**Background**

Machine tools flood the cut with coolant from a tank under the machine. A machine builder needs an immersion pump that bolts to the tank lid, with its wet end hanging in the liquid and its electric motor above. Fines and small chips get into the tank, and the level drops during a shift. Yearly volume is 8,000 pumps, motor included.

**Goals**

- Deliver 4 m³/h at 30 m head on 60 Hz mains, running continuously.
- Withstand running against a shut valve for short periods.
- Start with only 100 mm of liquid in the tank.
- Keep out rigid particles over 4 mm. The intake must be cleanable without loosening whatever holds the pump together.
- Let a fitter remove the motor while the pump stays in the tank.

**Constraints**

- The tank floor is 400 mm below the top face of the lid. The intake must lie no more than 60 mm above the floor; nothing may come closer to the floor than 40 mm.
- The lid has a round opening of 101 mm and four M6 threads on a 115 mm circle. The wet end must pass through the opening fully assembled.
- Height above the lid: at most 350 mm.
- Mass: at most 17 kg, so that one person can lift it in.
- The machine's pipe has a G3/4 male fitting and arrives horizontally above the lid.
- Supply: three-phase, 60 Hz, 230 V on most machines and 400 V on the rest. The machine provides the cable, fuses and overload relay.
- Motor and terminals: IP55.
- A 12 mm test finger must not reach any turning part above the lid.
- Liquid: water-based coolant with fines, 5 to 60 °C.

## Design

**Thirty metres through a 101 mm hole**

The lid opening decides the type of pump. At 3,500 rpm a 64 mm impeller has a tip speed of π × 0.064 × 58.3 = 11.7 m/s, so u²/g is 14 m. I expect about a third of that at the duty point, 4.7 m a stage. One impeller giving 30 m would need 64 × √(30/4.7) = 162 mm, which won't go through the lid. So I put small impellers in series. Six give 28 m and fall short; seven give about 33 m.

The blades then need roughly 1.11 kg/s × 9.81 × 33 / 0.57 = 630 W, with 57 % efficiency assumed. I choose a 750 W two-pole motor and size the drive for 2.5 N m. Against a shut valve I expect half of u²/g a stage, 49 m in all, so everything under pressure is designed for 5 bar.

**Reaching the floor**

Seven stages at 21 mm pitch are only 147 mm long, but the intake must hang about 345 mm down. If the stages sat directly under the head, the first impeller's eye would be 194 mm above the tank floor and could not start on 100 mm of liquid. So the stages go at the bottom and the liquid rises through four empty chambers. One 84 mm tube could replace those four, but it would need its own drawing tools. Eleven equal chambers mean 88,000 a year from one set.

The first eye is still 110 mm above the floor. A four-bladed priming screw in the inlet throat, 81 mm above the floor, has to lift the liquid that last step.

**Sheet metal stages**

Chambers, guide plates, vanes and impellers are stainless 304 sheet, 0.5 to 1 mm thick, blanked and drawn. Investment castings would also resist coolant, but they need thicker walls in a narrow stack, and at tens of thousands a year press tools suit better. Each stage has six impeller blades and six guide vanes. Their tabs locate them in punched holes and are laser welded there.

Each chamber has an 80 mm step that centres in the 80.1 mm rolled-in rim of the next. Hoop stress at 5 bar is 0.5 × 43.2 / 0.8 = 27 MPa. A floating PTFE ring, with 0.4 mm play on the diameter, limits the leak back round each impeller eye.

**Holding the stack together**

At the gasket's mean diameter of 83.75 mm, 5 bar lifts with 2.75 kN. Tie rods are the obvious clamp, but there is little room between the 88 mm stack and the opening. Even an M6 rod needs a nut that reaches 52 mm from the axis, and the opening ends at 50.5. Two flat straps, 25 × 4 mm, reach 49.7 mm at their corners. They hook under the inlet bell and lean in 8° at the top, so that their M8 nuts fit too; the washers reach 49.8 mm.

Each nut draws 2.7 kN, about twice its share of the lift. That is 2,700 / 36.6 = 74 MPa in the stud. Beside the hook the load acts about 3.1 mm off the strap's centre, which gives 125 MPa bending plus 27 MPa tension. Only the joint at the head has a gasket. The others seal metal on metal, and a weep there falls back into the tank.

**One shaft line, one thrust bearing**

The impellers pull downward with roughly 559 mm² × 0.07 MPa × 7 = 270 N. A flexible jaw coupling would not carry this, and the pump would need its own thrust bearing in the coolant. I use a rigid split coupling of ductile iron, clamped by four M6 screws, with a key on the motor side and a cross pin on the pump side. The thrust goes to the motor's 6204 bearing, which is held both ways. The 6201 at the fan end floats under a wave washer.

The 12 mm shaft hangs 289 mm from the coupling to the lowest stage. Unsupported, about 5 N of side force would move its end 0.2 mm, which is the whole radial gap inside the neck rings. So a silicon carbide bush guides a tungsten carbide sleeve just above the lowest impeller; both are hard because of the fines. The impellers are driven by two milled grooves and clamped between spacers by an M8 nut, with about 4 kN. In the thread relief, 6.2 mm across, that is 132 MPa.

The shaft leaves the head through full outlet pressure. A plain throttle bush would leak into the coupling space all the time, so I buy a carbide face seal to EN 12756. The roof of its chamber is 3 mm above the faces and vents into the duct, so air does not collect at them. A 4 mm drain returns what leaks to the tank.

**The head**

The head is tank flange, outlet elbow and motor stool in one. Its 18 mm waterway curves from the shaft to the side, which no straight die slide can form, so it is sand cast iron with a core. It asks for draft, a parting through axis and outlet, and stock on the turned faces. The outlet's centre is 21 mm above the lid, which leaves 2 mm under its 38 mm boss.

**The motor**

The stool takes an IEC 80 B14 face. Housing and end shield are die-cast aluminium, with fins and terminal box cast on. The stator core is shrunk in with 0.1 mm. Aluminium outgrows steel by about 0.001 mm per kelvin on 110 mm, so a rise of 100 K would use up the grip; a spring pin stops the core from turning then. The air gap is 0.35 mm. Six winding ends go to six studs, and brass links set delta for 230 V or star for 400 V. Fan, fan cover and box lid are injection moulded in glass-filled nylon.

Ball bearings, face seal, lip seal, V-ring, circlips, terminal board, gland and all screws, nuts and washers are bought; the strap studs are made to drawing.

**Order of assembly**

1. Weld chambers, impellers and straps; fit neck rings and bush.
2. Put split ring and stop collar on the shaft. Thread on spacers, chambers and impellers in turn, then inlet chamber, priming screw and nut.
3. Add the empty chambers, gasket, seal and head from above, then the bell and straps. Tighten with the stack straight in a V-block and snap in the strainer.
4. Shrink the wound stator into its housing, pin it, and fit grommet, rotor, shield, fan, cover and terminal board.
5. Bolt on the motor; fit pin, coupling, guards and links.

**Check against the brief**

- 4 m³/h at 30 m, continuously: to be tested. I estimate 33 m, less the loss at 4.4 m/s in the head's 18 mm waterway, which is still to be worked out, as is the winding's temperature rise. The 33 m rests on the third of u²/g that I expect from each stage; the motor's reserve rests on the assumed efficiency.
- Shut valve: to be tested, as 5 bar is only 4 % above the 49 m I expect. 304 yields at about 210 MPa. The shell's 27 MPa is well below; the strap's 125 + 27 = 152 MPa would become 230 if the whole lift came on top of the preload. Its real share, and how fast the shut-in liquid heats, must be worked out before release; if the strap passes 210, it needs a stronger steel.
- Start at 100 mm: to be tested. The screw is covered, but its lift is unproven, and the strainer's two catch windows let part of what it lifts run back below it. If the lift falls short, the windows must be closed off behind the catches or the stages hung lower.
- Intake height: met, strainer 54 mm above the floor. Lowest point: met, hooks at 50 mm.
- Lid opening: met. The spigot is 100 mm and everything below it is smaller. Four 7 mm holes on 115 mm take the screws.
- Height above lid: met, 310.5 mm.
- Mass: met. The spec allots 13.6 kg; the parts add up to 14.9 kg, so I am over my own figure but under 17.
- G3/4 outlet and both voltages: met. The port is horizontal, and star puts 400 / √3 = 231 V on each winding.
- Particles: met, 3 mm strainer holes, and the gaps at its catches are narrower. Cleaning: met, the strainer pries out while the straps stay tight.
- Motor removal: met. Guards, coupling and four bolts come off; the pump rotor then sinks up to 3 mm onto its retainers.
- Test finger: to be tested. Vents are 5.4 mm, and two guards close the coupling windows. At the cover's mouth, ribs narrow the corner slots to under 8 mm, but the gaps between the fins are up to 10.6 mm wide, and the finger's tapered tip may enter there. If it reaches the fan, 18 mm further in, the cover needs ribs there too.
- IP55, and coolant at 60 °C: to be tested.

Some weak spots stay open. At 4 m³/h the blades already take about 630 of the motor's 750 W, and more flow takes more, so the user must throttle to that flow and set the overload relay. There is no check valve, so the pipe drains back at rest. The machine builder has yet to agree to both; otherwise the pump needs a larger motor and a check valve. The face seal and wet bearing must not run dry, yet with 100 mm in the tank both start above the liquid; how soon they are wetted belongs to the start test, and their makers must state the dry time allowed.

design.py (build123d, millimetres) builds the pieces and their assembly, and ends with product, the parts list, where each made piece names the folder of its shop programs. Its other words: bodies: what moves as one, the first standing still; joins: how the copies of a body hold; joints: a tree, each at 0 in the pose drawn; after: joints that move first; flexible: thin and springy; order: each copy with the way it comes from, and how far; show: about six seconds of the product at work; stands: false if it is held, hung or bolted down; mounted: what a wall, door or bench holds; along: threaded on before the wire is fixed; in_place: wound, tied or threaded where it sits; yearly: how many are made in a year; spec: the ratings, loads, sizes and flows of such a product; harnesses: wires and cables with their ends, holds and runs, cut to length. Part 1 of 2:

FILE: design.py
from math import copysign, cos, degrees, radians, sin, sqrt, tan

from build123d import *

# Pieces are drawn upright: z runs from the tank lid toward the fan, the outlet is at -x, the terminal box at -y.

# Head. Tank flange to the DIN 5440 pattern, outlet ISO 228 G3/4, motor face IEC 80 B14
FLANGE_D, FLANGE_T, SPIGOT_D, SPIGOT_H, TANK_PCD, TANK_HOLE = 130, 7, 100, 4, 115, 7
HEAD_H, B14_D, B14_T, B14_PCD, B14_SPIGOT, B14_RECESS = 79, 120, 9, 100, 80, 3.5
PORT_X, PORT_Z, PORT_BOSS = -66, 21, 38
PORT_D, PORT_PITCH, PORT_THREAD, PORT_DRILL, PORT_DEPTH = 26.44, 1.814, 17, 24.5, 22
NECK_R, ROOM_R, DUCT_D, SOCKET_H, BOLT_SEAT_R, BOLT_SEAT_H = 28, 22.5, 18, 3.2, 41.5, 3
LUG_R, LUG_W, LUG_Z, LUG_T, LUG_SLOT, SLOT_Y, NUT_SEAT_Y, GUSSET_R = 49, 36, -28, 8, 9, 37.5, 32, 36
STOOL_R, STOOL_Y, WINDOW_X, WELL_D, WELL_Z, SHAFT_HOLE = 43, 20, 28, 30, 11, 16
DRAIN_D, DRAIN_AT = 4, (0, -29.5, -7.5)
SEAL_D, SEAL_Z, SEAL_L, SEAT_L, COLLAR_D, COLLAR_L = 23, 4, 32.5, 8, 20, 5  # EN 12756 size 12
ROOF_D, ROOF_Z = 29, -1  # the roof lies above the seal faces and vents into the duct
LEAD_IN = 1.5  # seals and press fits start on a 20 degree cone
LEAD_R = LEAD_IN * tan(radians(20))

# Stack
PITCH, CHAMBERS, STAGES, STACK_Z, STACK_R, INLET_L = 21, 11, 7, -60, 44, 54
SHEET, STEP_R, STEP_H, RIM_R, FLOOR_HOLE = 0.8, 40, 3, 40.05, 33
SQUEEZE, O_RING_GRIP = 0.045, 0.08  # of the stack gasket and the face seal
GASKET, NECK_RING = (80.5, 87, 0.4), (31, 40.7, 1)  # bore, outside, thickness
RETAINER_D, RETAINER_LIP, RETAINER_CUP, RETAINER_T, RETAINER_H = 56, 38, 41.7, 0.5, 1.4
GUIDE_D, GUIDE_HOLE, HOLDER_D, HOLDER_HOLE, HOLDER_RIM, HOLDER_BORE, LEDGE = 76, 16, 20, 20.05, 22, 18, 1.5
BUSH, JOURNAL = (16, 19.9, 5), (12.02, 15.92, 11)  # bore, outside, length
BUSH_CHAMFER, NECK_CHAMFER = 0.3, 0.5  # bush and neck rings find their journals unseen
IMPELLER_D, PLATE_T, SHROUD_T, EYE_D, EYE_H, IMPELLER_DROP = 64, 1, 0.6, 30.6, 7, 7.5
VANES, VANE_T, VANE_LEAD = 6, 0.5, 1.5
TAB_W, TAB_HOLE, TAB_AT = 1, 1.2, (0.2, 0.8)  # tabs, at these shares of a vane's arc, centre the plates and are welded shut in their holes
BLADE, VANE = (14, 25, 80, 58, 5), (20, 20, 46, 78, 5.5)  # centre off axis, radius, start, sweep, height
BELL_R, BELL_SKIRT = STACK_R + 0.3, 7
THROAT_R, THROAT_H, MOUTH_R, MOUTH_H = 26, 35, 31, 15
STRAINER_R, STRAINER_T, MESH_D, MESH_PITCH, MESH_RINGS = 32.7, 0.5, 3, 4.5, 6
CATCH_X, CATCH_W, CATCH_RELIEF, CATCH_R, CATCH_FREE = 26.3, 8, 1, 2, 1.5  # the strainer's two catches spring out by CATCH_FREE degrees when free
CATCH_LEGS, CATCH_WINDOW = ((78, 8), (42, 2)), (CATCH_W + 0.6, 7.5, 12.5)  # each bend and the leg after it; the window's width and edges
SCREW_T, SCREW_HUB, SCREW_R, SCREW_ARM, FLAP_ROOT, FLAP_ANGLE = 1.2, 8.5, 24, 5, 10, 15
# 5 bar lifts the stack with 1.35 kN a strap. The nuts draw 2.7 kN: 75 MPa in the stud, 150 MPa in the strap beside its hook
STRAP_W, STRAP_Y = 25, STACK_R + 0.1
STRAP_T, STRAP_HOOK, PEG_D, PEG_H, PEG_HOLE = 4, 11, 5, 1.5, 5.5
KNEE_Z, KNEE_ANGLE, KNEE_R, FORK_END, FORK_L, FORK_W = -58, 8, 6, 19, 9, 7.3  # the strap leans in over the head's foot, in line with its stud
STUD_D, STUD_L, STUD_THREAD = 7.2, 33, 15
SHAFT_D, SHAFT_TOP, SHAFT_END, SPLINE_TOP, SPLINE_W, SPLINE_R = 12, 38, -341, -146, 3.2, 4.8
SPLINE_RUNOUT, OVERHANG = 12.5, 3  # the last spacer overhangs the shaft's shoulder, so that the nut always clamps the stack
SPLIT_RING, STOP_D, STOP_L, STOP_RECESS = (9.7, 15, 2), 18, 6, 15.1  # its groove bears 8.5 kN; the shaft nut, at 7 N m, draws 4 kN
SPACER_BORE, SPACER_D, SPACER_L, SHORT_L = 12.2, 15, PITCH - PLATE_T, PITCH - PLATE_T - JOURNAL[2]
CLIP_12, CLIP_20 = (11.5, 1, 3.3, 1.8, 1.7, 3.4, 3.3), (19, 1.2, 4, 2.6, 2, 4, 3.6)  # DIN 471
CLIP_47 = (49.5, 1.75, 4.4, 7.3)  # DIN 472
CHAMBER_Z = [STACK_Z - i * PITCH for i in range(CHAMBERS)]
STAGE_Z = CHAMBER_Z[-STAGES:]
IMPELLER_Z = [z - IMPELLER_DROP for z in STAGE_Z]
GUIDE_DROP = VANE[4] + 2 * SHEET - STEP_H
SEAT_Z, INLET_Z = STACK_Z + GASKET[2] - SQUEEZE, STACK_Z - CHAMBERS * PITCH
BELL_Z = INLET_Z - INLET_L
HOOK_Z = BELL_Z - SHEET
KNEE = Pos(0, STRAP_Y + STRAP_T / 2, KNEE_Z) * Rot(X=KNEE_ANGLE)
NUT_SEAT = KNEE * Pos(Z=(LUG_Z - KNEE_Z) / cos(radians(KNEE_ANGLE)))
SCREW_Z = IMPELLER_Z[-1] - 2 * SPACER_L - SCREW_T
THREAD_Z = SCREW_Z - SHORT_L + OVERHANG
STOP_Z, SEAL_CLIP_Z = IMPELLER_Z[0] + PITCH, SEAL_Z - SEAL_L - COLLAR_L - CLIP_12[1]
SPLIT_RING_Z = STOP_Z + STOP_L - SPLIT_RING[2]
SHAFT_GROOVES = (SPLIT_RING[0] - 0.1, SPLIT_RING[2] + 0.1, SPLIT_RING_Z - 0.1), (CLIP_12[0], CLIP_12[1] + 0.1, SEAL_CLIP_Z)  # root, width, height

# Coupling and guards
COUPLING_Z, COUPLING_L, COUPLING_R, COUPLING_X, COUPLING_Y, SPLIT, STEP_Z = 19, 44, 24, 22, 19.5, 0.5, 19.7
CLAMP_X, CLAMP_Y, CLAMP_Z, CLAMP_SEAT, PIN_D, PIN_L, PIN_MOUTH = 14.5, 11, (10, 34), 11, 5, 26, 6.6
GUARD_Z, GUARD_H, GUARD_R, GUARD_BEND, GUARD_ANGLE, GUARD_FLAT, GUARD_TAB, GUARD_X = 40.8, 49.5, 34, 2, 45, 1, 12, 33

# Motor; heights on shield and shaft count from the B14 face, those on the housing from its mouth
SHIELD_H, SHIELD_HALF, BODY_R, BODY_L, EAR_XY, EAR_R, EAR_T = 17, 60.5, 59.5, 170, 47, 10, 6
FIN_PITCH, FIN_TIPS, FIN_T, FIN_FROM = 12.2, (67.5, 67, 65.5, 61.5), 1.6, 8
FOOT_Z, LOW_BOSS_Z, PLUG_SEAT_D, PLUG_SEAT_H, PLUG_Z = (54, 101), 114, 7, 1.5, 8
REGISTER_D, REGISTER_H, HUB_H, DRIVE_BEARING_Z, FAN_BEARING_Z = 112, 4, 30, 10, 154
DRIVE_BEARING, FAN_BEARING = (20, 28.6, 47, 14), (12, 18.4, 32, 10)  # 6204 and 6201
LIP_SEAL, LIP_STOP_D, WAVE, END_HOLE = (20, 35, 7), 31, (26.4, 31.6, 0.4, 1.6), 12.5
V_RING_BORE, V_RING_D, V_RING_W = 10.5, 18, 4.5  # VA-12: free bore, fitted outside and width
STATOR_D, STATOR_GRIP, STATOR_BORE, CORE_Z, CORE_L, SLOTS, END_TURNS = 110, 0.1, 60, 43, 80, 18, 24
LOCK_D, LOCK_DEPTH = 5, 4  # an ISO 8752 pin in this wider hole holds the stator when the housing is hot; it is captive under the terminal board
SPRING_PIN_D = 4  # nominal diameter: that of the drilled hole
SPRING_PIN_L = 16  # length
SPRING_PIN_WALL = 0.8  # wall thickness
SPRING_PIN_CHAMFER = 0.75  # length of the tapered ends
SPRING_PIN_SLOT = 0.48  # slot width, fitted
ROTOR_D, ROTOR_BORE, BARS, END_RING, SKEW = 59.3, 25, 16, 6, 360 / SLOTS
DRIVE_D, DRIVE_L, KEY_W, KEY_L, KEY_Z, KEY_FLOOR, KEY_ROOF = 19, 40, 6, 16, -29, 6, 12.3  # IEC 80 shaft, DIN 6885 key
KEY_END = HEAD_H + KEY_Z + KEY_L / 2 - COUPLING_Z  # the coupling's closed keyway hangs on the key, which sets the pump rotor's height
MOTOR_SPIGOT, STOOL_RECESS = B14_SPIGOT - 0.005, B14_SPIGOT + 0.04  # j6 in F7
FAN_Z, FAN_D, FAN_H, FAN_HUB, FAN_FLAT, FAN_BLADES, FAN_SEAT, FAN_GRIP = 194, 112, 28, 18, 4.5, 9, 11.95, 0.08
COVER_Z, COVER_H, COVER_HALF, COVER_WALL, COVER_DRAFT, COVER_EDGE = 255, 55, 70.5, 2, 2, 9
VENT_D, VENT_FIRST, VENT_PITCH, VENT_COUNTS = 5.4, 12, 7.7, (10, 16, 22, 28, 34, 40)
COVER_SCREWS, COVER_SCREW_Z, COVER_BOSS_X, COVER_SEAT_X = (0, 180, 270), 6, 68.1, 69.8
RIB_T, COVER_RIBS = 1.2, ((64.5, -9), (61, 0), (64.5, 9))  # in each corner, their inner edges along and across the diagonal
BOX_W, BOX_L, BOX_R, BOX_Z, BOX_Y, BOX_WALL, LID_SCREWS = 74, 92, 7, 60, 96, 3, (84, 64)
LID_GASKET_T, LID_Y, LID_H, LID_T = 2, BOX_Y + 1.35, 12, 2.5
GLAND_AT, LEAD_Z, EARTH_AT, BOARD_Y, BOARD_Z, BOARD_T = (40, -73, 40), 29, (24, 26), 69, 70, 10
STUD_PITCH, LINK_W, LINK_T, LINK_HOLE = 15, 8, 0.8, 4.3
TAG_T, WASHER_T, SPRING_T, NUT_T, POST_L = 0.8, 0.8, 0.9, 3.2, 12  # ring terminal, washer, spring washer, nut and stud M4
LINK_Z = BOARD_T + TAG_T + NUT_T
M4_CLEAR, M5_CLEAR, M6_CLEAR = 4.5, 5.5, 6.6
M4_TAP, M6_TAP = (3.3, 4, 9.5, 11), (5, 6, 12.5, 14.2)  # drill, thread and their depths
HOUSING_Z = HEAD_H + SHIELD_H
AXIS_H = LID_Y + LID_H
ON = (Align.CENTER, Align.CENTER, Align.MIN)

# Wiring
LINE_AMPS, PHASE_AMPS = 3.3, 1.9  # in delta at 230 V
END_TURN_R, SLEEVE_D, JOINT_D, JOINT_PITCH, JOINT_ANGLE, BINDING_ANGLE = 46, 5.2, 2, 4, 65, 30  # three leads a sleeve; the angles count from the lead slot
LEAD_SLOT, LEAD_X, GROMMET_RIM, GROMMET_DEPTH, GROMMET_BEAD, GROMMET_SLIT, GROMMET_EDGE = (24, 12), 5, 1.5, 6.5, 0.5, 1.2, 1.2
GROMMET_Y = BODY_R + (GROMMET_RIM - GROMMET_DEPTH) / 2
SADDLE_X, SADDLE_Y, SADDLE_W, SADDLE_T, SADDLE_FLARE, BREAKOUT_L = 14, BOARD_Y - SLEEVE_D / 2, 12, 3.5, 5, 10
TAG_TURN = 30  # the leads' ring terminals point to the side that they come from, clear of the supply's
SUPPLY_D, SUPPLY_X, JACKET_X = 10, 72, 30  # H07BQ-F 4G1.5; its jacket ends inside the box
GLAND_BORE, GLAND_L, GLAND_SEAL = 13, 27, (17, 25)


def outline(points):
    """A face through corners (u, v) or (u, v, radius)."""
    with BuildSketch() as face:
        Polygon(*[p[:2] for p in points], align=None)
        for u, v, radius in [p for p in points if len(p) == 3]:
            fillet(face.vertices().sort_by_distance((u, v, 0))[0], radius)
    return face.sketch


def revolved(points):
    with BuildPart() as body:
        with BuildSketch(Plane.XZ):
            add(outline(points))
        revolve(axis=Axis.Z)
    return body.part


def sheet_section(line, t):
    """The corners of sheet that lies left of a line of (u, v, inside bend radius)."""
    ways = [(Vector(b[:2]) - Vector(a[:2])).normalized() for a, b in zip(line, line[1:])]
    near, far = [], []
    for (u, v, *bend), a, b in zip(line, ways[:1] + ways, ways + ways[-1:]):
        mitre, left = (a + b) * t / (1 + a.dot(b)), a.cross(b).Z > 0
        near.append((u, v, *[r + t * left for r in bend]))
        far.append((u - mitre.Y, v + mitre.X, *[r + t * (not left) for r in bend]))
    return near + far[::-1]


def ring(bore, outside, length, z=0):
    return revolved([(bore / 2, z), (outside / 2, z), (outside / 2, z + length), (bore / 2, z + length)])


def tapped(drill, d, thread, depth):
    return revolved([(0, 0), (d / 2, 0), (d / 2, -thread), (drill / 2, -thread), (drill / 2, -depth), (0, -depth - 0.3 * drill)])


def bowed_square(half, side_r, corner_r):
    with BuildSketch() as face:
        Circle(2 * half)
        for place in PolarLocations(side_r - half, 4).local_locations:
            with Locations(place):
                Circle(side_r, mode=Mode.INTERSECT)
        fillet(face.vertices(), corner_r)
    return face.sketch


def box_plane(y):
    """A plane across the terminal box, y from the axis; its sketch axes are x and z."""
    return Plane.XZ.offset(y)


# ---------------------------------------------------------------- head

def duct(d, past=0):
    """From the seal chamber up to the outlet"""
    with BuildPart() as bend:
        with BuildLine(Plane.XZ) as path:
            FilletPolyline((PORT_X - past, PORT_Z), (-50, PORT_Z), (-10.5, -17), radius=16)
        with BuildSketch(Plane(path.line @ 0, z_dir=path.line % 0)):
            Circle(d / 2)
        sweep()
    return bend.part


def head_room(past=0):
    """The cored waterway"""
    with BuildPart() as room:
        add(revolved([(0, SEAT_Z - past), (ROOM_R, SEAT_Z - past), (ROOM_R, -11, 5), (13, -2, 3), (0, -2)]))
        add(duct(DUCT_D, past))
    return room.part


FOOT_KNEE = KNEE_Z - STRAP_T / 2 * tan(radians(KNEE_ANGLE / 2))
FOOT = [(STRAP_Y, SEAT_Z), (STRAP_Y, FOOT_KNEE), (STRAP_Y - 7 * tan(radians(KNEE_ANGLE)), FOOT_KNEE + 7)]  # the straps bear on it


def strap_lugs():
    """Gussets lead the nuts' force straight down to the gasket"""
    under = LUG_Z - LUG_T
    with BuildPart() as lugs:
        add(revolved([(0, STACK_Z + 8), (GUSSET_R + 5, STACK_Z + 8), (GUSSET_R, STACK_Z + 10.5, 3), (GUSSET_R, under - 1.5, 3), (LUG_R, under, 1.5), (LUG_R, LUG_Z + 2.5, 1), (0, LUG_Z + 5)]))
        with BuildSketch(Plane.XZ):
            Rectangle(LUG_W, -2 * STACK_Z)
        extrude(amount=LUG_R + 1, both=True, taper=3, mode=Mode.INTERSECT)
    return lugs.part


def head_body():
    under = HEAD_H - B14_T
    with BuildPart() as body:
        add(revolved([(0, 1), (STOOL_R + 5, 1), (STOOL_R + 5, FLANGE_T), (STOOL_R, FLANGE_T + 2, 4), (STOOL_R, under), (0, under)]))
        Box(FLANGE_D, 2 * STOOL_Y, HEAD_H, align=ON, mode=Mode.INTERSECT)  # two pillars beside a window
        with BuildSketch(Plane.XZ):
            with Locations((0, 41)):
                RectangleRounded(2 * WINDOW_X, 50, 4)
        extrude(amount=STOOL_Y, both=True, taper=-1.5, mode=Mode.SUBTRACT)
        add(revolved([(0, SEAT_Z), *FOOT, (NECK_R, STACK_Z + 10.5, 3), (NECK_R, -SPIGOT_H - 2.5, 5), (SPIGOT_D / 2, -SPIGOT_H), (SPIGOT_D / 2, 0),
                      (FLANGE_D / 2, 0), (FLANGE_D / 2, FLANGE_T - 0.4, 1.5), (SPIGOT_D / 2, FLANGE_T + 0.4), (33, FLANGE_T + 3, 2.5), (33, 14.5, 2), (0, 17)]))
        add(revolved([(0, under - 5), (STOOL_R + 0.5, under - 2.6), (STOOL_R + 0.5, under), (B14_D / 2, under), (B14_D / 2, HEAD_H), (0, HEAD_H)]))
        add([duct(DUCT_D + 10), strap_lugs()])
        with BuildSketch(Plane.YZ.offset(PORT_X)):  # outlet boss on a web
            with Locations((0, PORT_Z)):
                Circle(PORT_BOSS / 2)
            with Locations((0, 2)):
                Polygon((-14, 0), (14, 0), (18.3, 14), (-18.3, 14), align=None)
        extrude(amount=-PORT_X - WINDOW_X - 6)
    return body.part


SEAT_SLOPE = [(y, LUG_Z + (y - NUT_SEAT.position.Y) * tan(radians(KNEE_ANGLE))) for y in (NUT_SEAT_Y, LUG_R + 1)]
GUARD_TAPS = [Rot(Z=a) * Pos(x, STOOL_Y, GUARD_Z) * Rot(X=-90) for a in (0, 180) for x in (-GUARD_X, GUARD_X)]


def make_head():
    with BuildPart() as head:
        add(head_body())
        add(head_room(), mode=Mode.SUBTRACT)
        recess, socket = HEAD_H - B14_RECESS, SEAT_Z + SOCKET_H
        add(revolved([(0, SEAT_Z), (RIM_R, SEAT_Z), (RIM_R, socket), (ROOF_D / 2, socket), (ROOF_D / 2, ROOF_Z),
                      (SEAL_D / 2 + LEAD_R, ROOF_Z), (SEAL_D / 2, ROOF_Z + LEAD_IN), (SEAL_D / 2, SEAL_Z), (SHAFT_HOLE / 2, SEAL_Z),
                      (SHAFT_HOLE / 2, WELL_Z), (WELL_D / 2, WELL_Z), (WELL_D / 2, recess), (STOOL_RECESS / 2, recess),
                      (STOOL_RECESS / 2, HEAD_H), (0, HEAD_H)]), mode=Mode.SUBTRACT)
        add(ring(2 * BOLT_SEAT_R, B14_D, BOLT_SEAT_H, HEAD_H - B14_T - BOLT_SEAT_H), mode=Mode.SUBTRACT)  # room for a socket
        for z, pcd, d in (0, TANK_PCD, TANK_HOLE), (HEAD_H - B14_T, B14_PCD, M6_CLEAR):
            with Locations((0, 0, z)), PolarLocations(pcd / 2, 4, 45):
                Cylinder(d / 2, B14_T, align=ON, mode=Mode.SUBTRACT)
        with Locations(Plane((PORT_X, 0, PORT_Z), z_dir=(-1, 0, 0))):
            CounterBoreHole(PORT_DRILL / 2, PORT_D / 2, PORT_THREAD, PORT_DEPTH)
        with Locations((0, 0, LUG_Z - LUG_T / 2)), PolarLocations(LUG_R, 2, 90):  # slots for the strap studs
            Box(2 * (LUG_R - SLOT_Y), LUG_SLOT, LUG_T + 8, mode=Mode.SUBTRACT)
        with BuildSketch(Plane.YZ, Plane.YZ.rotated((0, 0, 180))):  # nut seats, square to the studs
            add(outline([*SEAT_SLOPE, (LUG_R + 1, LUG_Z + 6), (NUT_SEAT_Y, LUG_Z + 6)]))
        extrude(amount=LUG_W, both=True, mode=Mode.SUBTRACT)
        with Locations(*GUARD_TAPS):
            add(tapped(*M4_TAP), mode=Mode.SUBTRACT)
        with Locations(Plane(DRAIN_AT, z_dir=(0, 1, 1)).offset(-2)):  # seal leakage runs back to the tank
            Cylinder(DRAIN_D / 2, 30, align=ON, mode=Mode.SUBTRACT)
    return head.part


# ---------------------------------------------------------------- fixed stack

STEP = [(STEP_R, 0, 0.3), (STEP_R, STEP_H, SHEET)]  # centres in the rim above
CHAMBER_TOP = [(STACK_R, 0, SHEET), *STEP, (FLOOR_HOLE / 2, STEP_H)]
BELL_LINE = [(THROAT_R, THROAT_H), (THROAT_R, MOUTH_H + MOUTH_R - THROAT_R, 3), (MOUTH_R, MOUTH_H, 3), (MOUTH_R, 0, SHEET), (BELL_R, 0, 0.3), (BELL_R, BELL_SKIRT)][::-1]
PEG_HOLES = [(0, s * (STRAP_Y - STRAP_HOOK / 2)) for s in (1, -1)]
RETAINER_LINE = [(RETAINER_LIP / 2, RETAINER_H), (RETAINER_CUP / 2, RETAINER_H, 0.3), (RETAINER_CUP / 2, 0, 0.3), (RETAINER_D / 2, 0)]
SHROUD_LINE = [(EYE_D / 2, -EYE_H), (EYE_D / 2, 0, 1.5), (IMPELLER_D / 2, 0)]
MESH = [(0, 0)] + [(k * MESH_PITCH * cos(a), k * MESH_PITCH * sin(a))
                   for k in range(1, MESH_RINGS + 1) for a in [radians(60 * i / k) for i in range(6 * k)]]
MESH = [(x, y) for x, y in MESH if abs(x) < CATCH_X - MESH_D or abs(y) > CATCH_W]  # none at the catches


def chamber_shell(wall):
    with BuildPart() as shell:
        add(revolved(sheet_section([*wall, *CHAMBER_TOP], SHEET)))
        with Locations(*tab_holes(VANE, 1)):
            Hole(TAB_HOLE / 2)
    return shell.part


def make_chamber():
    with BuildPart() as chamber:
        add(chamber_shell([(RIM_R, -PITCH), (STACK_R, -PITCH, SHEET)]))
        chamfer(chamber.edges().group_by(Axis.Z)[0].sort_by(SortBy.LENGTH)[0], 0.2)
    return chamber.part


def make_inlet_chamber():
    return revolved(sheet_section([(STACK_R, -INLET_L), *CHAMBER_TOP], SHEET))


def make_inlet_bell():
    """Caps the inlet chamber, whose whole rim stands on its floor."""
    wide, low, high = CATCH_WINDOW
    with BuildPart() as bell:
        add(revolved(sheet_section(BELL_LINE, SHEET)))
        with BuildSketch(Plane.XY.offset(-SHEET)):  # the straps pass through the skirt
            Rectangle(STRAP_W + 1, 2 * BELL_R + 4)
            Circle(STACK_R - 0.05, mode=Mode.SUBTRACT)
        extrude(amount=BELL_SKIRT + SHEET, mode=Mode.SUBTRACT)
        with Locations(*PEG_HOLES):
            Hole(PEG_HOLE / 2)
        with Locations((0, 0, low)):
            Box(2 * MOUTH_R + 2, wide, high - low, align=ON, mode=Mode.SUBTRACT)
    return bell.part


def strainer_disc():
    with BuildSketch() as disc:
        Circle(STRAINER_R)
        with PolarLocations(CATCH_X - CATCH_RELIEF, 2):  # a screwdriver pries it out at these notches
            Rectangle(STRAINER_R, CATCH_W + 2 * CATCH_RELIEF, align=(Align.MIN, Align.CENTER), mode=Mode.SUBTRACT)
    return disc.sketch


def make_strainer():
    """Lies under the bell's mouth, between the hooks, and snaps into its windows"""
    line, here, way = [(CATCH_X - CATCH_RELIEF, 0)], Vector(CATCH_X, 0), Vector(1, 0)
    for angle, leg in CATCH_LEGS:
        setback = (CATCH_R + STRAINER_T) * tan(radians(angle / 2))
        corner, way = here + way * setback, way.rotate(Axis.Z, angle)
        line.append((corner.X, corner.Y, CATCH_R))
        here = corner + way * (setback + leg)
    with BuildPart() as strainer:
        with BuildSketch():
            add(strainer_disc())
            with Locations(*MESH):
                Circle(MESH_D / 2, mode=Mode.SUBTRACT)
        extrude(amount=STRAINER_T)
        with BuildSketch(Plane.XZ, Plane.XZ.rotated((0, 0, 180))):
            add(outline(sheet_section([*line, (here.X, here.Y)], STRAINER_T)))
        extrude(amount=CATCH_W / 2, both=True)
    return strainer.part


def make_stack_gasket():
    return ring(*GASKET)


def make_neck_ring():
    with BuildPart() as neck:
        add(ring(*NECK_RING))
        chamfer(neck.faces().sort_by(Axis.Z)[-1].inner_wires()[0].edges(), NECK_CHAMFER)
    return neck.part


def make_ring_retainer():
    return revolved(sheet_section(RETAINER_LINE, RETAINER_T))


def vane_plane(centre, radius, start):
    """At the outer end of a vane's arc: x along the vane, y toward the arc's centre."""
    out = Vector(1, 0).rotate(Axis.Z, start)
    return Plane(Vector(centre, 0) + out * (radius + VANE_T), x_dir=out.rotate(Axis.Z, 90), z_dir=(0, 0, 1))


def tab_holes(vane, count):
    """Where the first count tabs of each vane stand."""
    centre, radius, start, angle, _ = vane
    tabs = [Vector(centre, 0) + Vector(radius + VANE_T / 2, 0).rotate(Axis.Z, start + share * angle) for share in TAB_AT[:count]]
    return [tuple(tab.rotate(Axis.Z, 360 * i / VANES))[:2] for tab in tabs for i in range(VANES)]


GUIDE_TABS = [(TAB_AT[0], -SHEET, VANE[4] + SHEET), (TAB_AT[1], -SHEET, VANE[4])]  # share of the arc, lower and upper end
BLADE_TABS = [(TAB_AT[0], -SHROUD_T, BLADE[4] + PLATE_T), (TAB_AT[1], 0, BLADE[4] + PLATE_T)]


def curved_vane(centre, radius, start, angle, height, tabs):
    axis, tab_angle = Axis((0, radius + VANE_T, 0), (0, 0, 1)), degrees(TAB_W / (radius + VANE_T / 2))
    with BuildPart() as vane:
        with BuildSketch(Plane.YZ):
            Rectangle(VANE_T, height, align=Align.MIN)
        revolve(axis=axis, revolution_arc=angle)
        extrude(vane.faces().sort_by(SortBy.AREA)[:2], amount=VANE_LEAD)
        for share, low, high in tabs:
            section = Plane.YZ * outline([(0, low), (VANE_T, low), (VANE_T, high), (0, high)])
            revolve(section.rotate(axis, share * angle - tab_angle / 2).faces(), axis, tab_angle)
    return vane.part


def vane_plate(bore):
    with BuildPart() as plate:
        add(ring(bore, GUIDE_D, SHEET))
        with Locations(*tab_holes(VANE, 2)):
            Hole(TAB_HOLE / 2)
    return plate.part


def make_guide_vane():
    return curved_vane(*VANE, GUIDE_TABS)


def make_guide_plate():
    return vane_plate(GUIDE_HOLE)


def make_bush_plate():
    return vane_plate(HOLDER_HOLE)


def make_bush_holder():
    with BuildPart() as holder:
        Cylinder(HOLDER_D / 2, SHEET, align=ON)  # spigot, flush in the bush plate
        with Locations((0, 0, SHEET)):
            Cylinder(HOLDER_RIM / 2, LEDGE + BUSH[2] - SHEET, align=ON)
        with Locations((0, 0, LEDGE + BUSH[2])):
            CounterBoreHole(HOLDER_BORE / 2, (BUSH[1] + 0.1) / 2, BUSH[2])
    return holder.part


def make_bearing_bush():
    with BuildPart() as bush:
        add(ring(*BUSH))
        chamfer(bush.edges().filter_by(GeomType.CIRCLE).group_by(SortBy.RADIUS)[0], BUSH_CHAMFER)
    return bush.part


def make_strap():
    """The stud is welded into the fork at its upper end."""
    a, knee = radians(KNEE_ANGLE), Pos(0, STRAP_T / 2, KNEE_Z - HOOK_Z) * Rot(X=KNEE_ANGLE)
    end = (knee * Pos(0, STRAP_T / 2, FORK_END)).position
    with BuildPart() as strap:
        with BuildSketch(Plane.YZ):
            add(outline(sheet_section([(STRAP_T, -STRAP_T), (STRAP_T, knee.position.Z + STRAP_T / 2 * tan(a / 2), KNEE_R), (end.Y, end.Z)], STRAP_T)))
        extrude(amount=STRAP_W / 2, both=True)
        with Locations(knee * Pos(Z=FORK_END)):
            Box(FORK_W, 2 * STRAP_T, 2 * FORK_L, mode=Mode.SUBTRACT)
    return strap.part


def make_strap_hook():
    """Welded on square, so that the stack bears close to the strap; a half-sheared peg locks it in the bell"""
    with BuildPart() as hook:
        Box(STRAP_W, STRAP_HOOK, STRAP_T, align=(Align.CENTER, Align.MAX, Align.MAX))
        for z, mode in (0, Mode.ADD), (-STRAP_T, Mode.SUBTRACT):
            with Locations((0, -STRAP_HOOK / 2, z)):
                Cylinder(PEG_D / 2, PEG_H, align=ON, mode=mode)
    return hook.part


def make_strap_stud():
    r, plain = STUD_D / 2, STUD_L - STUD_THREAD
    return revolved([(0, 0), (r, 0), (r, plain), (4, plain), (4, STUD_L - 1), (3, STUD_L), (0, STUD_L)])


# ---------------------------------------------------------------- pump rotor

def spline_hole():
    """Two tongues for the shaft's grooves"""
    with BuildSketch() as hole:
        Circle(SHAFT_D / 2 + 0.05)
        with PolarLocations(SPLINE_R + 0.1, 2):
            Rectangle(3, SPLINE_W - 0.2, align=(Align.MIN, Align.CENTER), mode=Mode.SUBTRACT)
    return hole.sketch


def make_impeller_plate():
    with BuildPart() as plate:
        with BuildSketch():
            Circle(IMPELLER_D / 2)
            add(spline_hole(), mode=Mode.SUBTRACT)
        extrude(amount=PLATE_T)
        with Locations(*tab_holes(BLADE, 2)):
            Hole(TAB_HOLE / 2)
    return plate.part


def make_impeller_vane():
    return curved_vane(*BLADE, BLADE_TABS)


def make_impeller_shroud():
    with BuildPart() as shroud:
        add(revolved(sheet_section(SHROUD_LINE, SHROUD_T)))
        with Locations(*tab_holes(BLADE, 1)):
            Hole(TAB_HOLE / 2)
    return shroud.part


FLAP_K, ARM_END = 0.38, SCREW_R - 0.3
FLAP_BEND = radians(FLAP_ANGLE) * SCREW_T * (1 + FLAP_K)  # its length in the flat


def flap_outline():
    """The flat part of a blade, from the end of its bend."""
    with BuildSketch() as flap:
        with Locations((0, SCREW_ARM / 2 + FLAP_BEND)):
            Circle(SCREW_R)
        with Locations((FLAP_ROOT, 0)):
            Rectangle(ARM_END - FLAP_ROOT, SCREW_R, align=(Align.MIN, Align.MAX), mode=Mode.INTERSECT)
    return flap.sketch


def make_priming_screw():
    """Four pitched blades, close in the bell's throat, lift the liquid to the first impeller"""
    edge = SCREW_ARM / 2
    fold = Axis((0, -edge, 2 * SCREW_T), (-1, 0, 0))
    with BuildPart() as flap:
        with BuildSketch(Plane.XZ.offset(edge)):
            with Locations((FLAP_ROOT, 0)):
                Rectangle(ARM_END - FLAP_ROOT, SCREW_T, align=Align.MIN)
        revolve(axis=fold, revolution_arc=FLAP_ANGLE)
        extrude((Pos(Y=-edge) * flap_outline()).rotate(fold, FLAP_ANGLE), SCREW_T)
    with BuildPart() as screw:
        with BuildSketch():
            Circle(SCREW_HUB)
            Rectangle(2 * ARM_END, SCREW_ARM)
            Rectangle(SCREW_ARM, 2 * ARM_END)
            add(spline_hole(), mode=Mode.SUBTRACT)
        extrude(amount=SCREW_T)
        with PolarLocations(0, 4):
            add(flap.part)
    return screw.part


def make_pump_shaft():
    r = SHAFT_D / 2
    with BuildPart() as shaft:
        add(revolved([(0, SHAFT_END), (3, SHAFT_END), (4, SHAFT_END + 1), (4, THREAD_Z - 2), (3.1, THREAD_Z - 2), (3.1, THREAD_Z),
                      (r, THREAD_Z), (r, SHAFT_TOP - 2), (r - 0.7, SHAFT_TOP), (0, SHAFT_TOP)]))
        for root, width, z in SHAFT_GROOVES:
            add(ring(root, SHAFT_D, width, z), mode=Mode.SUBTRACT)
        with BuildSketch(Plane.XZ):
            with Locations((0, (SPLINE_TOP + THREAD_Z) / 2)), GridLocations(2 * (SPLINE_R + SPLINE_RUNOUT), 0, 2, 1):
                SlotCenterToCenter(SPLINE_TOP - THREAD_Z, 2 * SPLINE_RUNOUT, rotation=90)
        extrude(amount=SPLINE_W / 2, both=True, mode=Mode.SUBTRACT)
        with Locations(*[Plane((0, s * r, COUPLING_Z + CLAMP_Z[0]), z_dir=(0, s, 0)) for s in (1, -1)]):  # the seal's O-ring passes over it
            CounterSinkHole(PIN_D / 2, PIN_MOUTH / 2, r, 90)
    return shaft.part


def make_spacer():
    return ring(SPACER_BORE, SPACER_D, SPACER_L)


def make_short_spacer():
    return ring(SPACER_BORE, SPACER_D, SHORT_L)


def make_seal_collar():
    return ring(SPACER_BORE, COLLAR_D, COLLAR_L)


def make_journal_sleeve():
    with BuildPart() as sleeve:
        add(ring(*JOURNAL))
        chamfer(sleeve.edges().filter_by(GeomType.CIRCLE).group_by(SortBy.RADIUS)[-1], BUSH_CHAMFER)
    return sleeve.part


def make_split_ring():
    """Two of these halves lie in the shaft's groove and take the nut's force"""
    with BuildPart() as half:
        add(ring(*SPLIT_RING))
        split(bisect_by=Plane.ZX.offset(0.25))
    return half.part


def make_stop_collar():
    """Its recess hoops the split ring"""
    with BuildPart() as collar:
        Cylinder(STOP_D / 2, STOP_L, align=ON)
        with Locations((0, 0, STOP_L)):
            CounterBoreHole(SPACER_BORE / 2, STOP_RECESS / 2, SPLIT_RING[2])
    return collar.part


def coupling_block(face):
    with BuildPart() as block:
        with BuildSketch(Plane.XZ.offset(-COUPLING_Y)):
            with Locations((0, COUPLING_L / 2)):
                RectangleRounded(2 * COUPLING_X - 1, COUPLING_L - 1, 4)
        extrude(amount=COUPLING_Y - face, taper=-1.2)
        Cylinder(COUPLING_R, 3 * COUPLING_L, mode=Mode.INTERSECT)
    return block.part


def make_coupling_half():
    """Both halves are alike: clearance holes on one side, threads on the other"""
    with BuildPart() as half:
        add(coupling_block(SPLIT))
        with BuildSketch(Plane.XZ.offset(-CLAMP_Y)):
            with Locations(*[(CLAMP_X, z) for z in CLAMP_Z]):
                Circle(CLAMP_SEAT / 2)
        extrude(amount=-COUPLING_Y, mode=Mode.SUBTRACT)
        with Locations((0, 0, COUPLING_L)):
            CounterBoreHole(SHAFT_D / 2, DRIVE_D / 2, COUPLING_L - STEP_Z)
        with BuildSketch(Plane.XZ):
            with Locations((0, (STEP_Z + 1 + KEY_END) / 2)):
                SlotOverall(KEY_END - STEP_Z - 1, KEY_W, rotation=90)
        extrude(amount=-KEY_ROOF, mode=Mode.SUBTRACT)
        with Locations(Plane.XZ):
            with Locations((0, CLAMP_Z[0])):
                Cylinder(PIN_D / 2 + 0.05, PIN_L + 1, mode=Mode.SUBTRACT)
            for x, d in (CLAMP_X, M6_CLEAR), (-CLAMP_X, 6):
                with Locations(*[(x, z) for z in CLAMP_Z]):
                    Hole(d / 2)
    return half.part


def make_coupling_guard():
    a = radians(GUARD_ANGLE)
    arch = (GUARD_R + SHEET + GUARD_BEND) * sin(a) + GUARD_FLAT * cos(a)
    end, fold = arch + GUARD_TAB, arch - (GUARD_BEND + SHEET) * tan(a / 2)
    with BuildPart() as guard:
        with BuildSketch():
            add(outline(sheet_section([(-end, 0), (-fold, 0, GUARD_BEND), (0, fold * tan(a), GUARD_R), (fold, 0, GUARD_BEND), (end, 0)], SHEET)))
        extrude(amount=GUARD_H / 2, both=True)
        with Locations(Plane.XZ), GridLocations(2 * GUARD_X, 0, 2, 1):
            Hole(M4_CLEAR / 2)
    return guard.part


# ---------------------------------------------------------------- motor

def ears():
    with BuildSketch() as face:
        for a in 45, 135:
            SlotCenterToCenter(2 * sqrt(2) * EAR_XY, 2 * EAR_R, rotation=a)
    return face.sketch


def shield_body():
    with BuildPart() as body:
        with BuildSketch():
            add(bowed_square(SHIELD_HALF, 400, 12))
        extrude(amount=4, taper=2)
        with BuildSketch():
            with GridLocations(2 * EAR_XY, 2 * EAR_XY, 2, 2):
                Circle(6)
            with PolarLocations(B14_PCD / 2, 4, 45):
                Circle(6)
                Rectangle(16, 4, align=(Align.MIN, Align.CENTER))
        extrude(amount=SHIELD_H, taper=2)
        r, top = REGISTER_D / 2 - 0.02, SHIELD_H + REGISTER_H
        add(revolved([(53, 2), (BODY_R + 0.5, 2), (BODY_R, SHIELD_H), (r, SHIELD_H), (r, top), (53.8, top)]))
        r = MOTOR_SPIGOT / 2
        add(revolved([(0, 0), (34, 0, 1), (35, -3), (r, -3), (r, 4), (28.5, 4, 2), (27.5, HUB_H), (0, HUB_H)]))
        add(revolved([(21, 0), (21.5, 5.5, 1.5), (25, 5.5, 1.5), (25.5, 0)]), mode=Mode.SUBTRACT)  # cores out the hub
    return body.part


def make_end_shield():
    with BuildPart() as shield:
        add(shield_body())
        with Locations((0, 0, HUB_H)):
            CounterBoreHole(LIP_STOP_D / 2, DRIVE_BEARING[2] / 2, HUB_H - DRIVE_BEARING_Z)
        r, depth = LIP_SEAL[1] / 2, LIP_SEAL[2]
        add(revolved([(0, 0), (r + LEAD_R, 0), (r, LEAD_IN), (r, depth), (0, depth)]), mode=Mode.SUBTRACT)
        add(ring(DRIVE_BEARING[2], CLIP_47[0], CLIP_47[1] + 0.1, DRIVE_BEARING_Z + DRIVE_BEARING[3]), mode=Mode.SUBTRACT)
        with Locations(Plane.XY.reverse()), PolarLocations(B14_PCD / 2, 4, 45):
            add(tapped(*M6_TAP), mode=Mode.SUBTRACT)
        with GridLocations(2 * EAR_XY, 2 * EAR_XY, 2, 2):
            Hole(2.5)
        with Locations(Plane((0, BODY_R, PLUG_Z), z_dir=(0, 1, 0))):  # condensate drain, M5 for its plug
            CounterBoreHole(2.5, PLUG_SEAT_D / 2, PLUG_SEAT_H, 8)
    return shield.part


def fin_bank(start):
    """Seven parallel fins toward -y."""
    with BuildPart() as bank:
        for i in range(-3, 4):
            tip, x = FIN_TIPS[abs(i)], i * FIN_PITCH
            with BuildSketch(box_plane(tip)):
                with Locations((x, start)):
                    Rectangle(FIN_T, BODY_L - 2 - start, align=(Align.CENTER, Align.MIN))
            extrude(amount=sqrt(BODY_R**2 - x**2) - 2 - tip, taper=-1.5)
    return bank.part


def lead_saddle():
    """Cradles the far row's leads, and the terminal board shuts them in"""
    r, a = SLEEVE_D / 2, radians(SADDLE_FLARE)
    apex = r / sin(a)
    with BuildPart() as saddle:
        with BuildSketch(Plane.XY.offset(r - 0.5)):
            RectangleRounded(SADDLE_W, SADDLE_T, 1.5)
        extrude(amount=-14, taper=-2)
        with BuildSketch(Plane.XZ):
            add(outline([(-2 * apex * tan(a), apex), (0, -apex, r), (2 * apex * tan(a), apex)]))
        extrude(amount=SADDLE_T, both=True, mode=Mode.SUBTRACT)
        fillet(saddle.edges(Select.LAST).filter_by(lambda edge: edge.center().Z < r / 2), 1)
    return saddle.part


def housing_body():
    with BuildPart() as body:
        with BuildSketch(box_plane(BOX_Y)):  # terminal box
            with Locations((0, BOX_Z)):
                RectangleRounded(BOX_W, BOX_L, BOX_R)
        extrude(amount=42 - BOX_Y, taper=-1)
        with BuildSketch(box_plane(BOX_Y)):
            with Locations((0, BOX_Z)):
                add(box_rim())
        extrude(amount=-6.5)
        with BuildSketch(box_plane(BOX_Y - 4)):  # pad for the gland
            with Locations((GLAND_AT[0] - 2, GLAND_AT[2])):
                Rectangle(4.6, 32)
        extrude(amount=44 - BOX_Y, taper=-1)
        with BuildSketch(box_plane(BOX_Y)):
            with Locations((0, BOX_Z)):
                add(box_mouth())
        extrude(amount=44 - BOX_Y, taper=1.3, mode=Mode.SUBTRACT)
        with BuildSketch(box_plane(BOARD_Y)):  # seats of the terminal board and the earth screw
            with Locations(*BOARD_SCREWS, EARTH_AT):
                Circle(4.5)
        extrude(amount=-19, taper=-2)
        add(box_plane(SADDLE_Y).location * Pos(SADDLE_X, BOARD_Z) * lead_saddle())
        Cylinder(BODY_R, BODY_L, align=ON)
        with BuildSketch():
            add(ears())
        extrude(amount=EAR_T)
        with Locations(*[Rot(Z=a) for a in (90, 180, 270)]):
            add(fin_bank(FIN_FROM))
        add(fin_bank(BOX_Z + BOX_L / 2 + 7))
        feet = [(s * 2.5 * FIN_PITCH, z) for s in (-1, 1) for z in FOOT_Z]
        with BuildSketch(box_plane(0.5 - FIN_TIPS[3])):  # bosses for bolt-on feet
            with Locations(*feet):
                Rectangle(FIN_PITCH, 10)
        extrude(amount=16, taper=-1.5)
        with BuildSketch(box_plane(-FIN_TIPS[3])):
            with Locations(*feet):
                Circle(2.5)
        extrude(amount=8, taper=3, mode=Mode.SUBTRACT)
        with BuildSketch(box_plane(-57)):
            with Locations((0, LOW_BOSS_Z)), GridLocations(5 * FIN_PITCH, 0, 2, 1):
                Circle(3)
        extrude(amount=10, taper=-2)
        with BuildSketch(*[Plane.YZ.rotated((0, 0, a)).offset(COVER_BOSS_X) for a in COVER_SCREWS]):
            with Locations((0, COVER_Z + COVER_SCREW_Z - HOUSING_Z)):
                Circle(4.5)
        extrude(amount=-10, taper=-2)
    return body.part


def box_mouth():
    with BuildSketch() as mouth:
        RectangleRounded(BOX_W - 2 * BOX_WALL, BOX_L - 2 * BOX_WALL, BOX_R - BOX_WALL)
    return mouth.sketch


def box_rim():
    with BuildSketch() as rim:
        RectangleRounded(BOX_W, BOX_L, BOX_R)
        with GridLocations(0, LID_SCREWS[1], 1, 2):
            SlotCenterToCenter(LID_SCREWS[0], 11)
    return rim.sketch


def lead_hole():
    with BuildPart() as hole:
        with BuildSketch(box_plane(BODY_R + 1)):
            with Locations((0, LEAD_Z)):
                SlotOverall(*LEAD_SLOT)
        extrude(amount=-10, taper=3)
    return hole.part


GROMMET_AT = box_plane(BODY_R).location * Pos(0, LEAD_Z)
BOARD_SCREWS = [(0, BOARD_Z - 20), (0, BOARD_Z + 20)]
POCKET_Z = FAN_BEARING_Z + FAN_BEARING[3] + WAVE[3]
HOUSING_END = [(53, CORE_Z + CORE_L), (52.2, BODY_L - 4, 3), (21, BODY_L - 4, 2), (20, FAN_BEARING_Z - 1)]


def make_motor_housing():
    r, seat = STATOR_D / 2, FAN_BEARING[2] / 2
    with BuildPart() as housing:
        add(housing_body())
        add(revolved([(0, 0), (REGISTER_D / 2 + 0.5, 0), (REGISTER_D / 2, 0.5), (REGISTER_D / 2, REGISTER_H + 1), (r, REGISTER_H + 3), (r, CORE_Z + CORE_L), *HOUSING_END,
                      (seat, FAN_BEARING_Z - 1), (seat, POCKET_Z), (END_HOLE / 2, POCKET_Z), (END_HOLE / 2, BODY_L), (0, BODY_L)]), mode=Mode.SUBTRACT)
        add(lead_hole(), mode=Mode.SUBTRACT)
        with GridLocations(2 * EAR_XY, 2 * EAR_XY, 2, 2):
            Hole(M5_CLEAR / 2, EAR_T)
        with Locations(box_plane(BODY_R)), Locations((0, BOARD_Z)):
            Hole(SPRING_PIN_D / 2, 6)
        with Locations(*HOUSING_TAPS):
            add(tapped(*M4_TAP), mode=Mode.SUBTRACT)
        with Locations(Plane(GLAND_AT, z_dir=(1, 0, 0))):  # M20 x 1.5 in a spot face
            Hole(10, 9)
            Cylinder(14, 3, align=ON, mode=Mode.SUBTRACT)
    return housing.part


LID_TAPS = [box_plane(BOX_Y).location * Pos(0, BOX_Z) * p for p in GridLocations(*LID_SCREWS, 2, 2)]
BOARD_TAPS = [box_plane(BOARD_Y).location * Pos(p) for p in (*BOARD_SCREWS, EARTH_AT)]
COVER_TAPS = [Rot(Z=a) * Pos(COVER_BOSS_X, 0, COVER_Z + COVER_SCREW_Z - HOUSING_Z) * Rot(Y=90) for a in COVER_SCREWS]
HOUSING_TAPS = LID_TAPS + BOARD_TAPS + COVER_TAPS  # M4


def stator_slots():
    with BuildSketch() as slots:
        with PolarLocations(0, SLOTS):
            add(outline([(31.2, -2.9), (42, -4.8, 2), (42, 4.8, 2), (31.2, 2.9)]))
    return slots.sketch


def make_stator_core():
    with BuildPart() as core:
        with BuildSketch():
            Circle((STATOR_D + STATOR_GRIP) / 2)  # shrunk into the housing
            Circle(STATOR_BORE / 2, mode=Mode.SUBTRACT)
            add(stator_slots(), mode=Mode.SUBTRACT)
            with PolarLocations(STATOR_BORE / 2, SLOTS):
                Rectangle(4, 2.4, mode=Mode.SUBTRACT)
        extrude(amount=CORE_L)
        with Locations(box_plane(STATOR_D / 2)), Locations((0, BOARD_Z - CORE_Z)):
            Hole(LOCK_D / 2, LOCK_DEPTH)
    return core.part


def make_winding():
    with BuildPart() as winding:
        with BuildSketch():
            add(stator_slots())
        extrude(amount=CORE_L)
        for z, end in (0, -END_TURNS), (CORE_L, CORE_L + END_TURNS):
            add(revolved([(31, z), (END_TURN_R, z), (END_TURN_R, end, 5), (31, end, 5)]))
    return winding.part


def rotor_bars():
    """Closed slots, skewed by one stator slot."""
    with BuildSketch() as slots:
        with PolarLocations(24, BARS):
            SlotOverall(9.5, 4.2)
    return [Solid.extrude_linear_with_rotation(slot, (0, 0, 0), (0, 0, CORE_L), SKEW) for slot in slots.faces()]


def make_rotor_core():
    with BuildPart() as core:
        with BuildSketch():
            Circle(ROTOR_D / 2)
            Circle(ROTOR_BORE / 2, mode=Mode.SUBTRACT)
        extrude(amount=CORE_L)
        add(rotor_bars(), mode=Mode.SUBTRACT)
    return core.part


def end_rings():
    return [revolved([(16, z), (29, z), (28.5, end, 1), (16.5, end, 1)]) for z, end in ((0, -END_RING), (CORE_L, CORE_L + END_RING))]


def make_rotor_cage():
    with BuildPart() as cage:
        add(rotor_bars())
        add(end_rings())
    return cage.part


def motor_shaft_steps():
    """Each diameter and the height at which it ends, from the drive end."""
    core, bearing = SHIELD_H + CORE_Z, SHIELD_H + FAN_BEARING_Z
    return [(DRIVE_D, 0), (DRIVE_BEARING[0] + 0.01, DRIVE_BEARING_Z + DRIVE_BEARING[3]), (27, core), (ROTOR_BORE + 0.04, core + CORE_L),
            (17, bearing), (FAN_BEARING[0] + 0.01, bearing + FAN_BEARING[3]), (FAN_SEAT, FAN_Z + FAN_HUB + 4)]


MOTOR_GROOVES = (CLIP_20, DRIVE_BEARING_Z - CLIP_20[1] - 0.1), (CLIP_12, FAN_Z + FAN_HUB)


def make_motor_shaft():
    with BuildPart() as shaft:
        z = -DRIVE_L
        for d, end in motor_shaft_steps():
            with Locations((0, 0, z)):
                Cylinder(d / 2, end - z, align=ON)
            z = end
        ends = shaft.edges().filter_by(GeomType.CIRCLE).sort_by(Axis.Z)
        chamfer([ends[0], ends[-1]], 0.5)
        seat, body = motor_shaft_steps()[3]
        for r, z, way in (DRIVE_D / 2, 0, 1), (seat / 2 - LEAD_R, body, -1):  # lead-ins for lip seal and bearing, and for the rotor core
            add(revolved([(r, z), (r + 2 * LEAD_R, z), (r + 2 * LEAD_R, z + 2 * way * LEAD_IN)]), mode=Mode.SUBTRACT)
        for (groove, t, *_), z in MOTOR_GROOVES:
            add(ring(groove, groove + 2, t + 0.1, z), mode=Mode.SUBTRACT)
        with BuildSketch(Plane.XZ.offset(-KEY_FLOOR)):
            with Locations((0, KEY_Z)):
                SlotOverall(KEY_L, KEY_W, rotation=90)
        extrude(amount=-KEY_W, mode=Mode.SUBTRACT)
        with Locations((0, FAN_FLAT, FAN_Z)):
            Box(20, 5, 30, align=(Align.CENTER, Align.MIN, Align.MIN), mode=Mode.SUBTRACT)
    return shaft.part

def make_fan():
    with BuildPart() as fan:
        add(revolved([(0, 0), (FAN_D / 2, 0), (FAN_D / 2 - 0.1, 2), (9, 2, 1), (8.6, FAN_HUB), (0, FAN_HUB)]))
        with BuildSketch(Plane.XY.offset(2)):
            with PolarLocations(FAN_D / 2 - 1, FAN_BLADES):
                Rectangle(36, 2, align=(Align.MAX, Align.CENTER))
        extrude(amount=FAN_H - 2, taper=0.8)
        with BuildSketch(Plane.XY.offset(2)):  # ribs from hub to blades
            with PolarLocations(14, FAN_BLADES):
                Rectangle(13, 1.5)
        extrude(amount=8, taper=1)
        with BuildSketch() as bore:
            Circle((FAN_SEAT - FAN_GRIP) / 2)
            with Locations((0, FAN_FLAT - FAN_GRIP / 2)):
                Rectangle(20, 5, align=(Align.CENTER, Align.MIN), mode=Mode.SUBTRACT)
        extrude(amount=FAN_HUB, taper=-0.55, mode=Mode.SUBTRACT)
        with BuildSketch():  # crush ribs carry the grip through the drafted bore
            with PolarLocations(FAN_SEAT / 2, 3, 90):
                Rectangle(4, 1)
            add(bore.sketch, mode=Mode.SUBTRACT)
        extrude(amount=FAN_HUB)
    return fan.part


def cover_form(inset):
    with BuildPart() as form:
        with BuildSketch():
            add(bowed_square(COVER_HALF - inset, 160 - inset, 32 - inset))
        extrude(amount=COVER_H - inset, taper=COVER_DRAFT)
        fillet(form.edges().group_by(Axis.Z)[-1], COVER_EDGE - inset)
    return form.part


def cover_room():
    """Ribs across the corners leave slots under 8 wide, which keep fingers from the fan"""
    with BuildPart() as room:
        add(cover_form(COVER_WALL))
        with BuildSketch():
            with PolarLocations(0, 4, 45), Locations(*COVER_RIBS):
                Rectangle(20, RIB_T, align=(Align.MIN, Align.CENTER))
        extrude(amount=COVER_H, taper=-0.55, mode=Mode.SUBTRACT)
    return room.part


def cover_screw_seat():
    """A clearance hole in a flat seat"""
    with BuildPart() as seat:
        with Locations(Plane((COVER_SEAT_X, 0, COVER_SCREW_Z), z_dir=(1, 0, 0))):
            Cylinder(M4_CLEAR / 2, 4)
            Cylinder(4.5, 2, align=ON)
    return seat.part


def make_fan_cover():
    with BuildPart() as cover:
        add(cover_form(0))
        add(cover_room(), mode=Mode.SUBTRACT)
        with BuildSketch(Plane.XY.offset(COVER_H)):
            for i, count in enumerate(VENT_COUNTS):
                with PolarLocations(VENT_FIRST + i * VENT_PITCH, count):
                    Circle(VENT_D / 2)
        extrude(amount=-COVER_WALL, mode=Mode.SUBTRACT)
        with Locations((0, 0, COVER_H)):  # gate pad
            Cone(4, 3, 0.5, align=ON)
        with Locations(*[Rot(Z=a) for a in COVER_SCREWS]):
            add(cover_screw_seat(), mode=Mode.SUBTRACT)
    return cover.part


def make_box_gasket():
    with BuildPart() as gasket:
        with BuildSketch():
            RectangleRounded(BOX_W, BOX_L, BOX_R)
            add(box_mouth(), mode=Mode.SUBTRACT)
        extrude(amount=LID_GASKET_T)
    return gasket.part


def lid_form(inset):
    with BuildPart() as form:
        with BuildSketch():
            RectangleRounded(BOX_W - 1 - 2 * inset, BOX_L - 1 - 2 * inset, BOX_R - inset)
        extrude(amount=LID_H - inset, taper=3)
        fillet(form.edges().group_by(Axis.Z)[-1], 4 - inset)
    return form.part


def make_box_lid():
    with BuildPart() as lid:
        with BuildSketch():
            add(box_rim())
        extrude(amount=LID_T, taper=3)
        add(lid_form(0))
        add(lid_form(LID_T), mode=Mode.SUBTRACT)
        with GridLocations(*LID_SCREWS, 2, 2):
            Cone(4.4, 4.5, LID_Y - BOX_Y, align=(Align.CENTER, Align.CENTER, Align.MAX))  # stops: the gasket is squeezed by a third
            Hole(M4_CLEAR / 2)
    return lid.part


def make_terminal_link():
    with BuildPart() as link:
        with BuildSketch():
            SlotCenterToCenter(STUD_PITCH, LINK_W, rotation=90)
            with GridLocations(0, STUD_PITCH, 1, 2):
                Circle(LINK_HOLE / 2, mode=Mode.SUBTRACT)
        extrude(amount=LINK_T)
    return link.part


def make_lead_grommet():
    """Bent open at its slits, it goes round the two sleeves; then its bead snaps through the lead slot"""
    with BuildPart() as grommet:
        with BuildSketch(Plane.XY.offset(GROMMET_RIM)):
            SlotOverall(*[size + 2 * GROMMET_RIM for size in LEAD_SLOT])
        extrude(amount=-3 * GROMMET_RIM)
        with BuildSketch(Plane.XY.offset(-GROMMET_DEPTH)):
            SlotOverall(*[size + GROMMET_BEAD for size in LEAD_SLOT])
        extrude(amount=GROMMET_DEPTH)
        chamfer(grommet.edges().group_by(Axis.Z)[0], GROMMET_EDGE)
        with GridLocations(2 * LEAD_X, 0, 2, 1):
            Hole(SLEEVE_D / 2)
        fillet(grommet.edges(Select.LAST).filter_by(GeomType.CIRCLE), GROMMET_EDGE)
        with PolarLocations(LEAD_X, 2):
            Box(GROMMET_SLIT, LEAD_SLOT[1], 3 * GROMMET_DEPTH, align=(Align.CENTER, Align.MIN, Align.CENTER), mode=Mode.SUBTRACT)
        add(GROMMET_AT.inverse() * (ring(STATOR_D, 2 * BODY_R, CORE_Z) - lead_hole()), mode=Mode.SUBTRACT)
    return grommet.part


# ---------------------------------------------------------------- bought parts

def hexagon(flats, height, z=0):
    with BuildPart() as prism:
        with BuildSketch(Plane.XY.offset(z)):
            RegularPolygon(flats / 2, 6, major_radius=False)
        extrude(amount=height)
    return prism.part


def make_pan_screw(d, length, head_d, head_h):
    with BuildPart() as screw:
        add(revolved([(0, -length), (d / 2, -length), (d / 2, 0), (head_d / 2, 0), (head_d / 2, head_h, 0.6 * head_h), (0, head_h)]))
        with Locations((0, 0, head_h)), PolarLocations(0, 2, 45, 180):
            Box(d, d / 4, head_h, mode=Mode.SUBTRACT)
    return screw.part


def make_coupling_screw():
    with BuildPart() as screw:
        add(revolved([(0, -25), (3, -25), (3, 0), (5, 0), (5, 6, 0.5), (0, 6)]))
        add(hexagon(5, 3.3, 2.7), mode=Mode.SUBTRACT)
    return screw.part


def make_drain_plug():
    with BuildPart() as plug:
        add(ring(0, 5, 5, -5))
        add(hexagon(2.5, 2, -2), mode=Mode.SUBTRACT)
    return plug.part
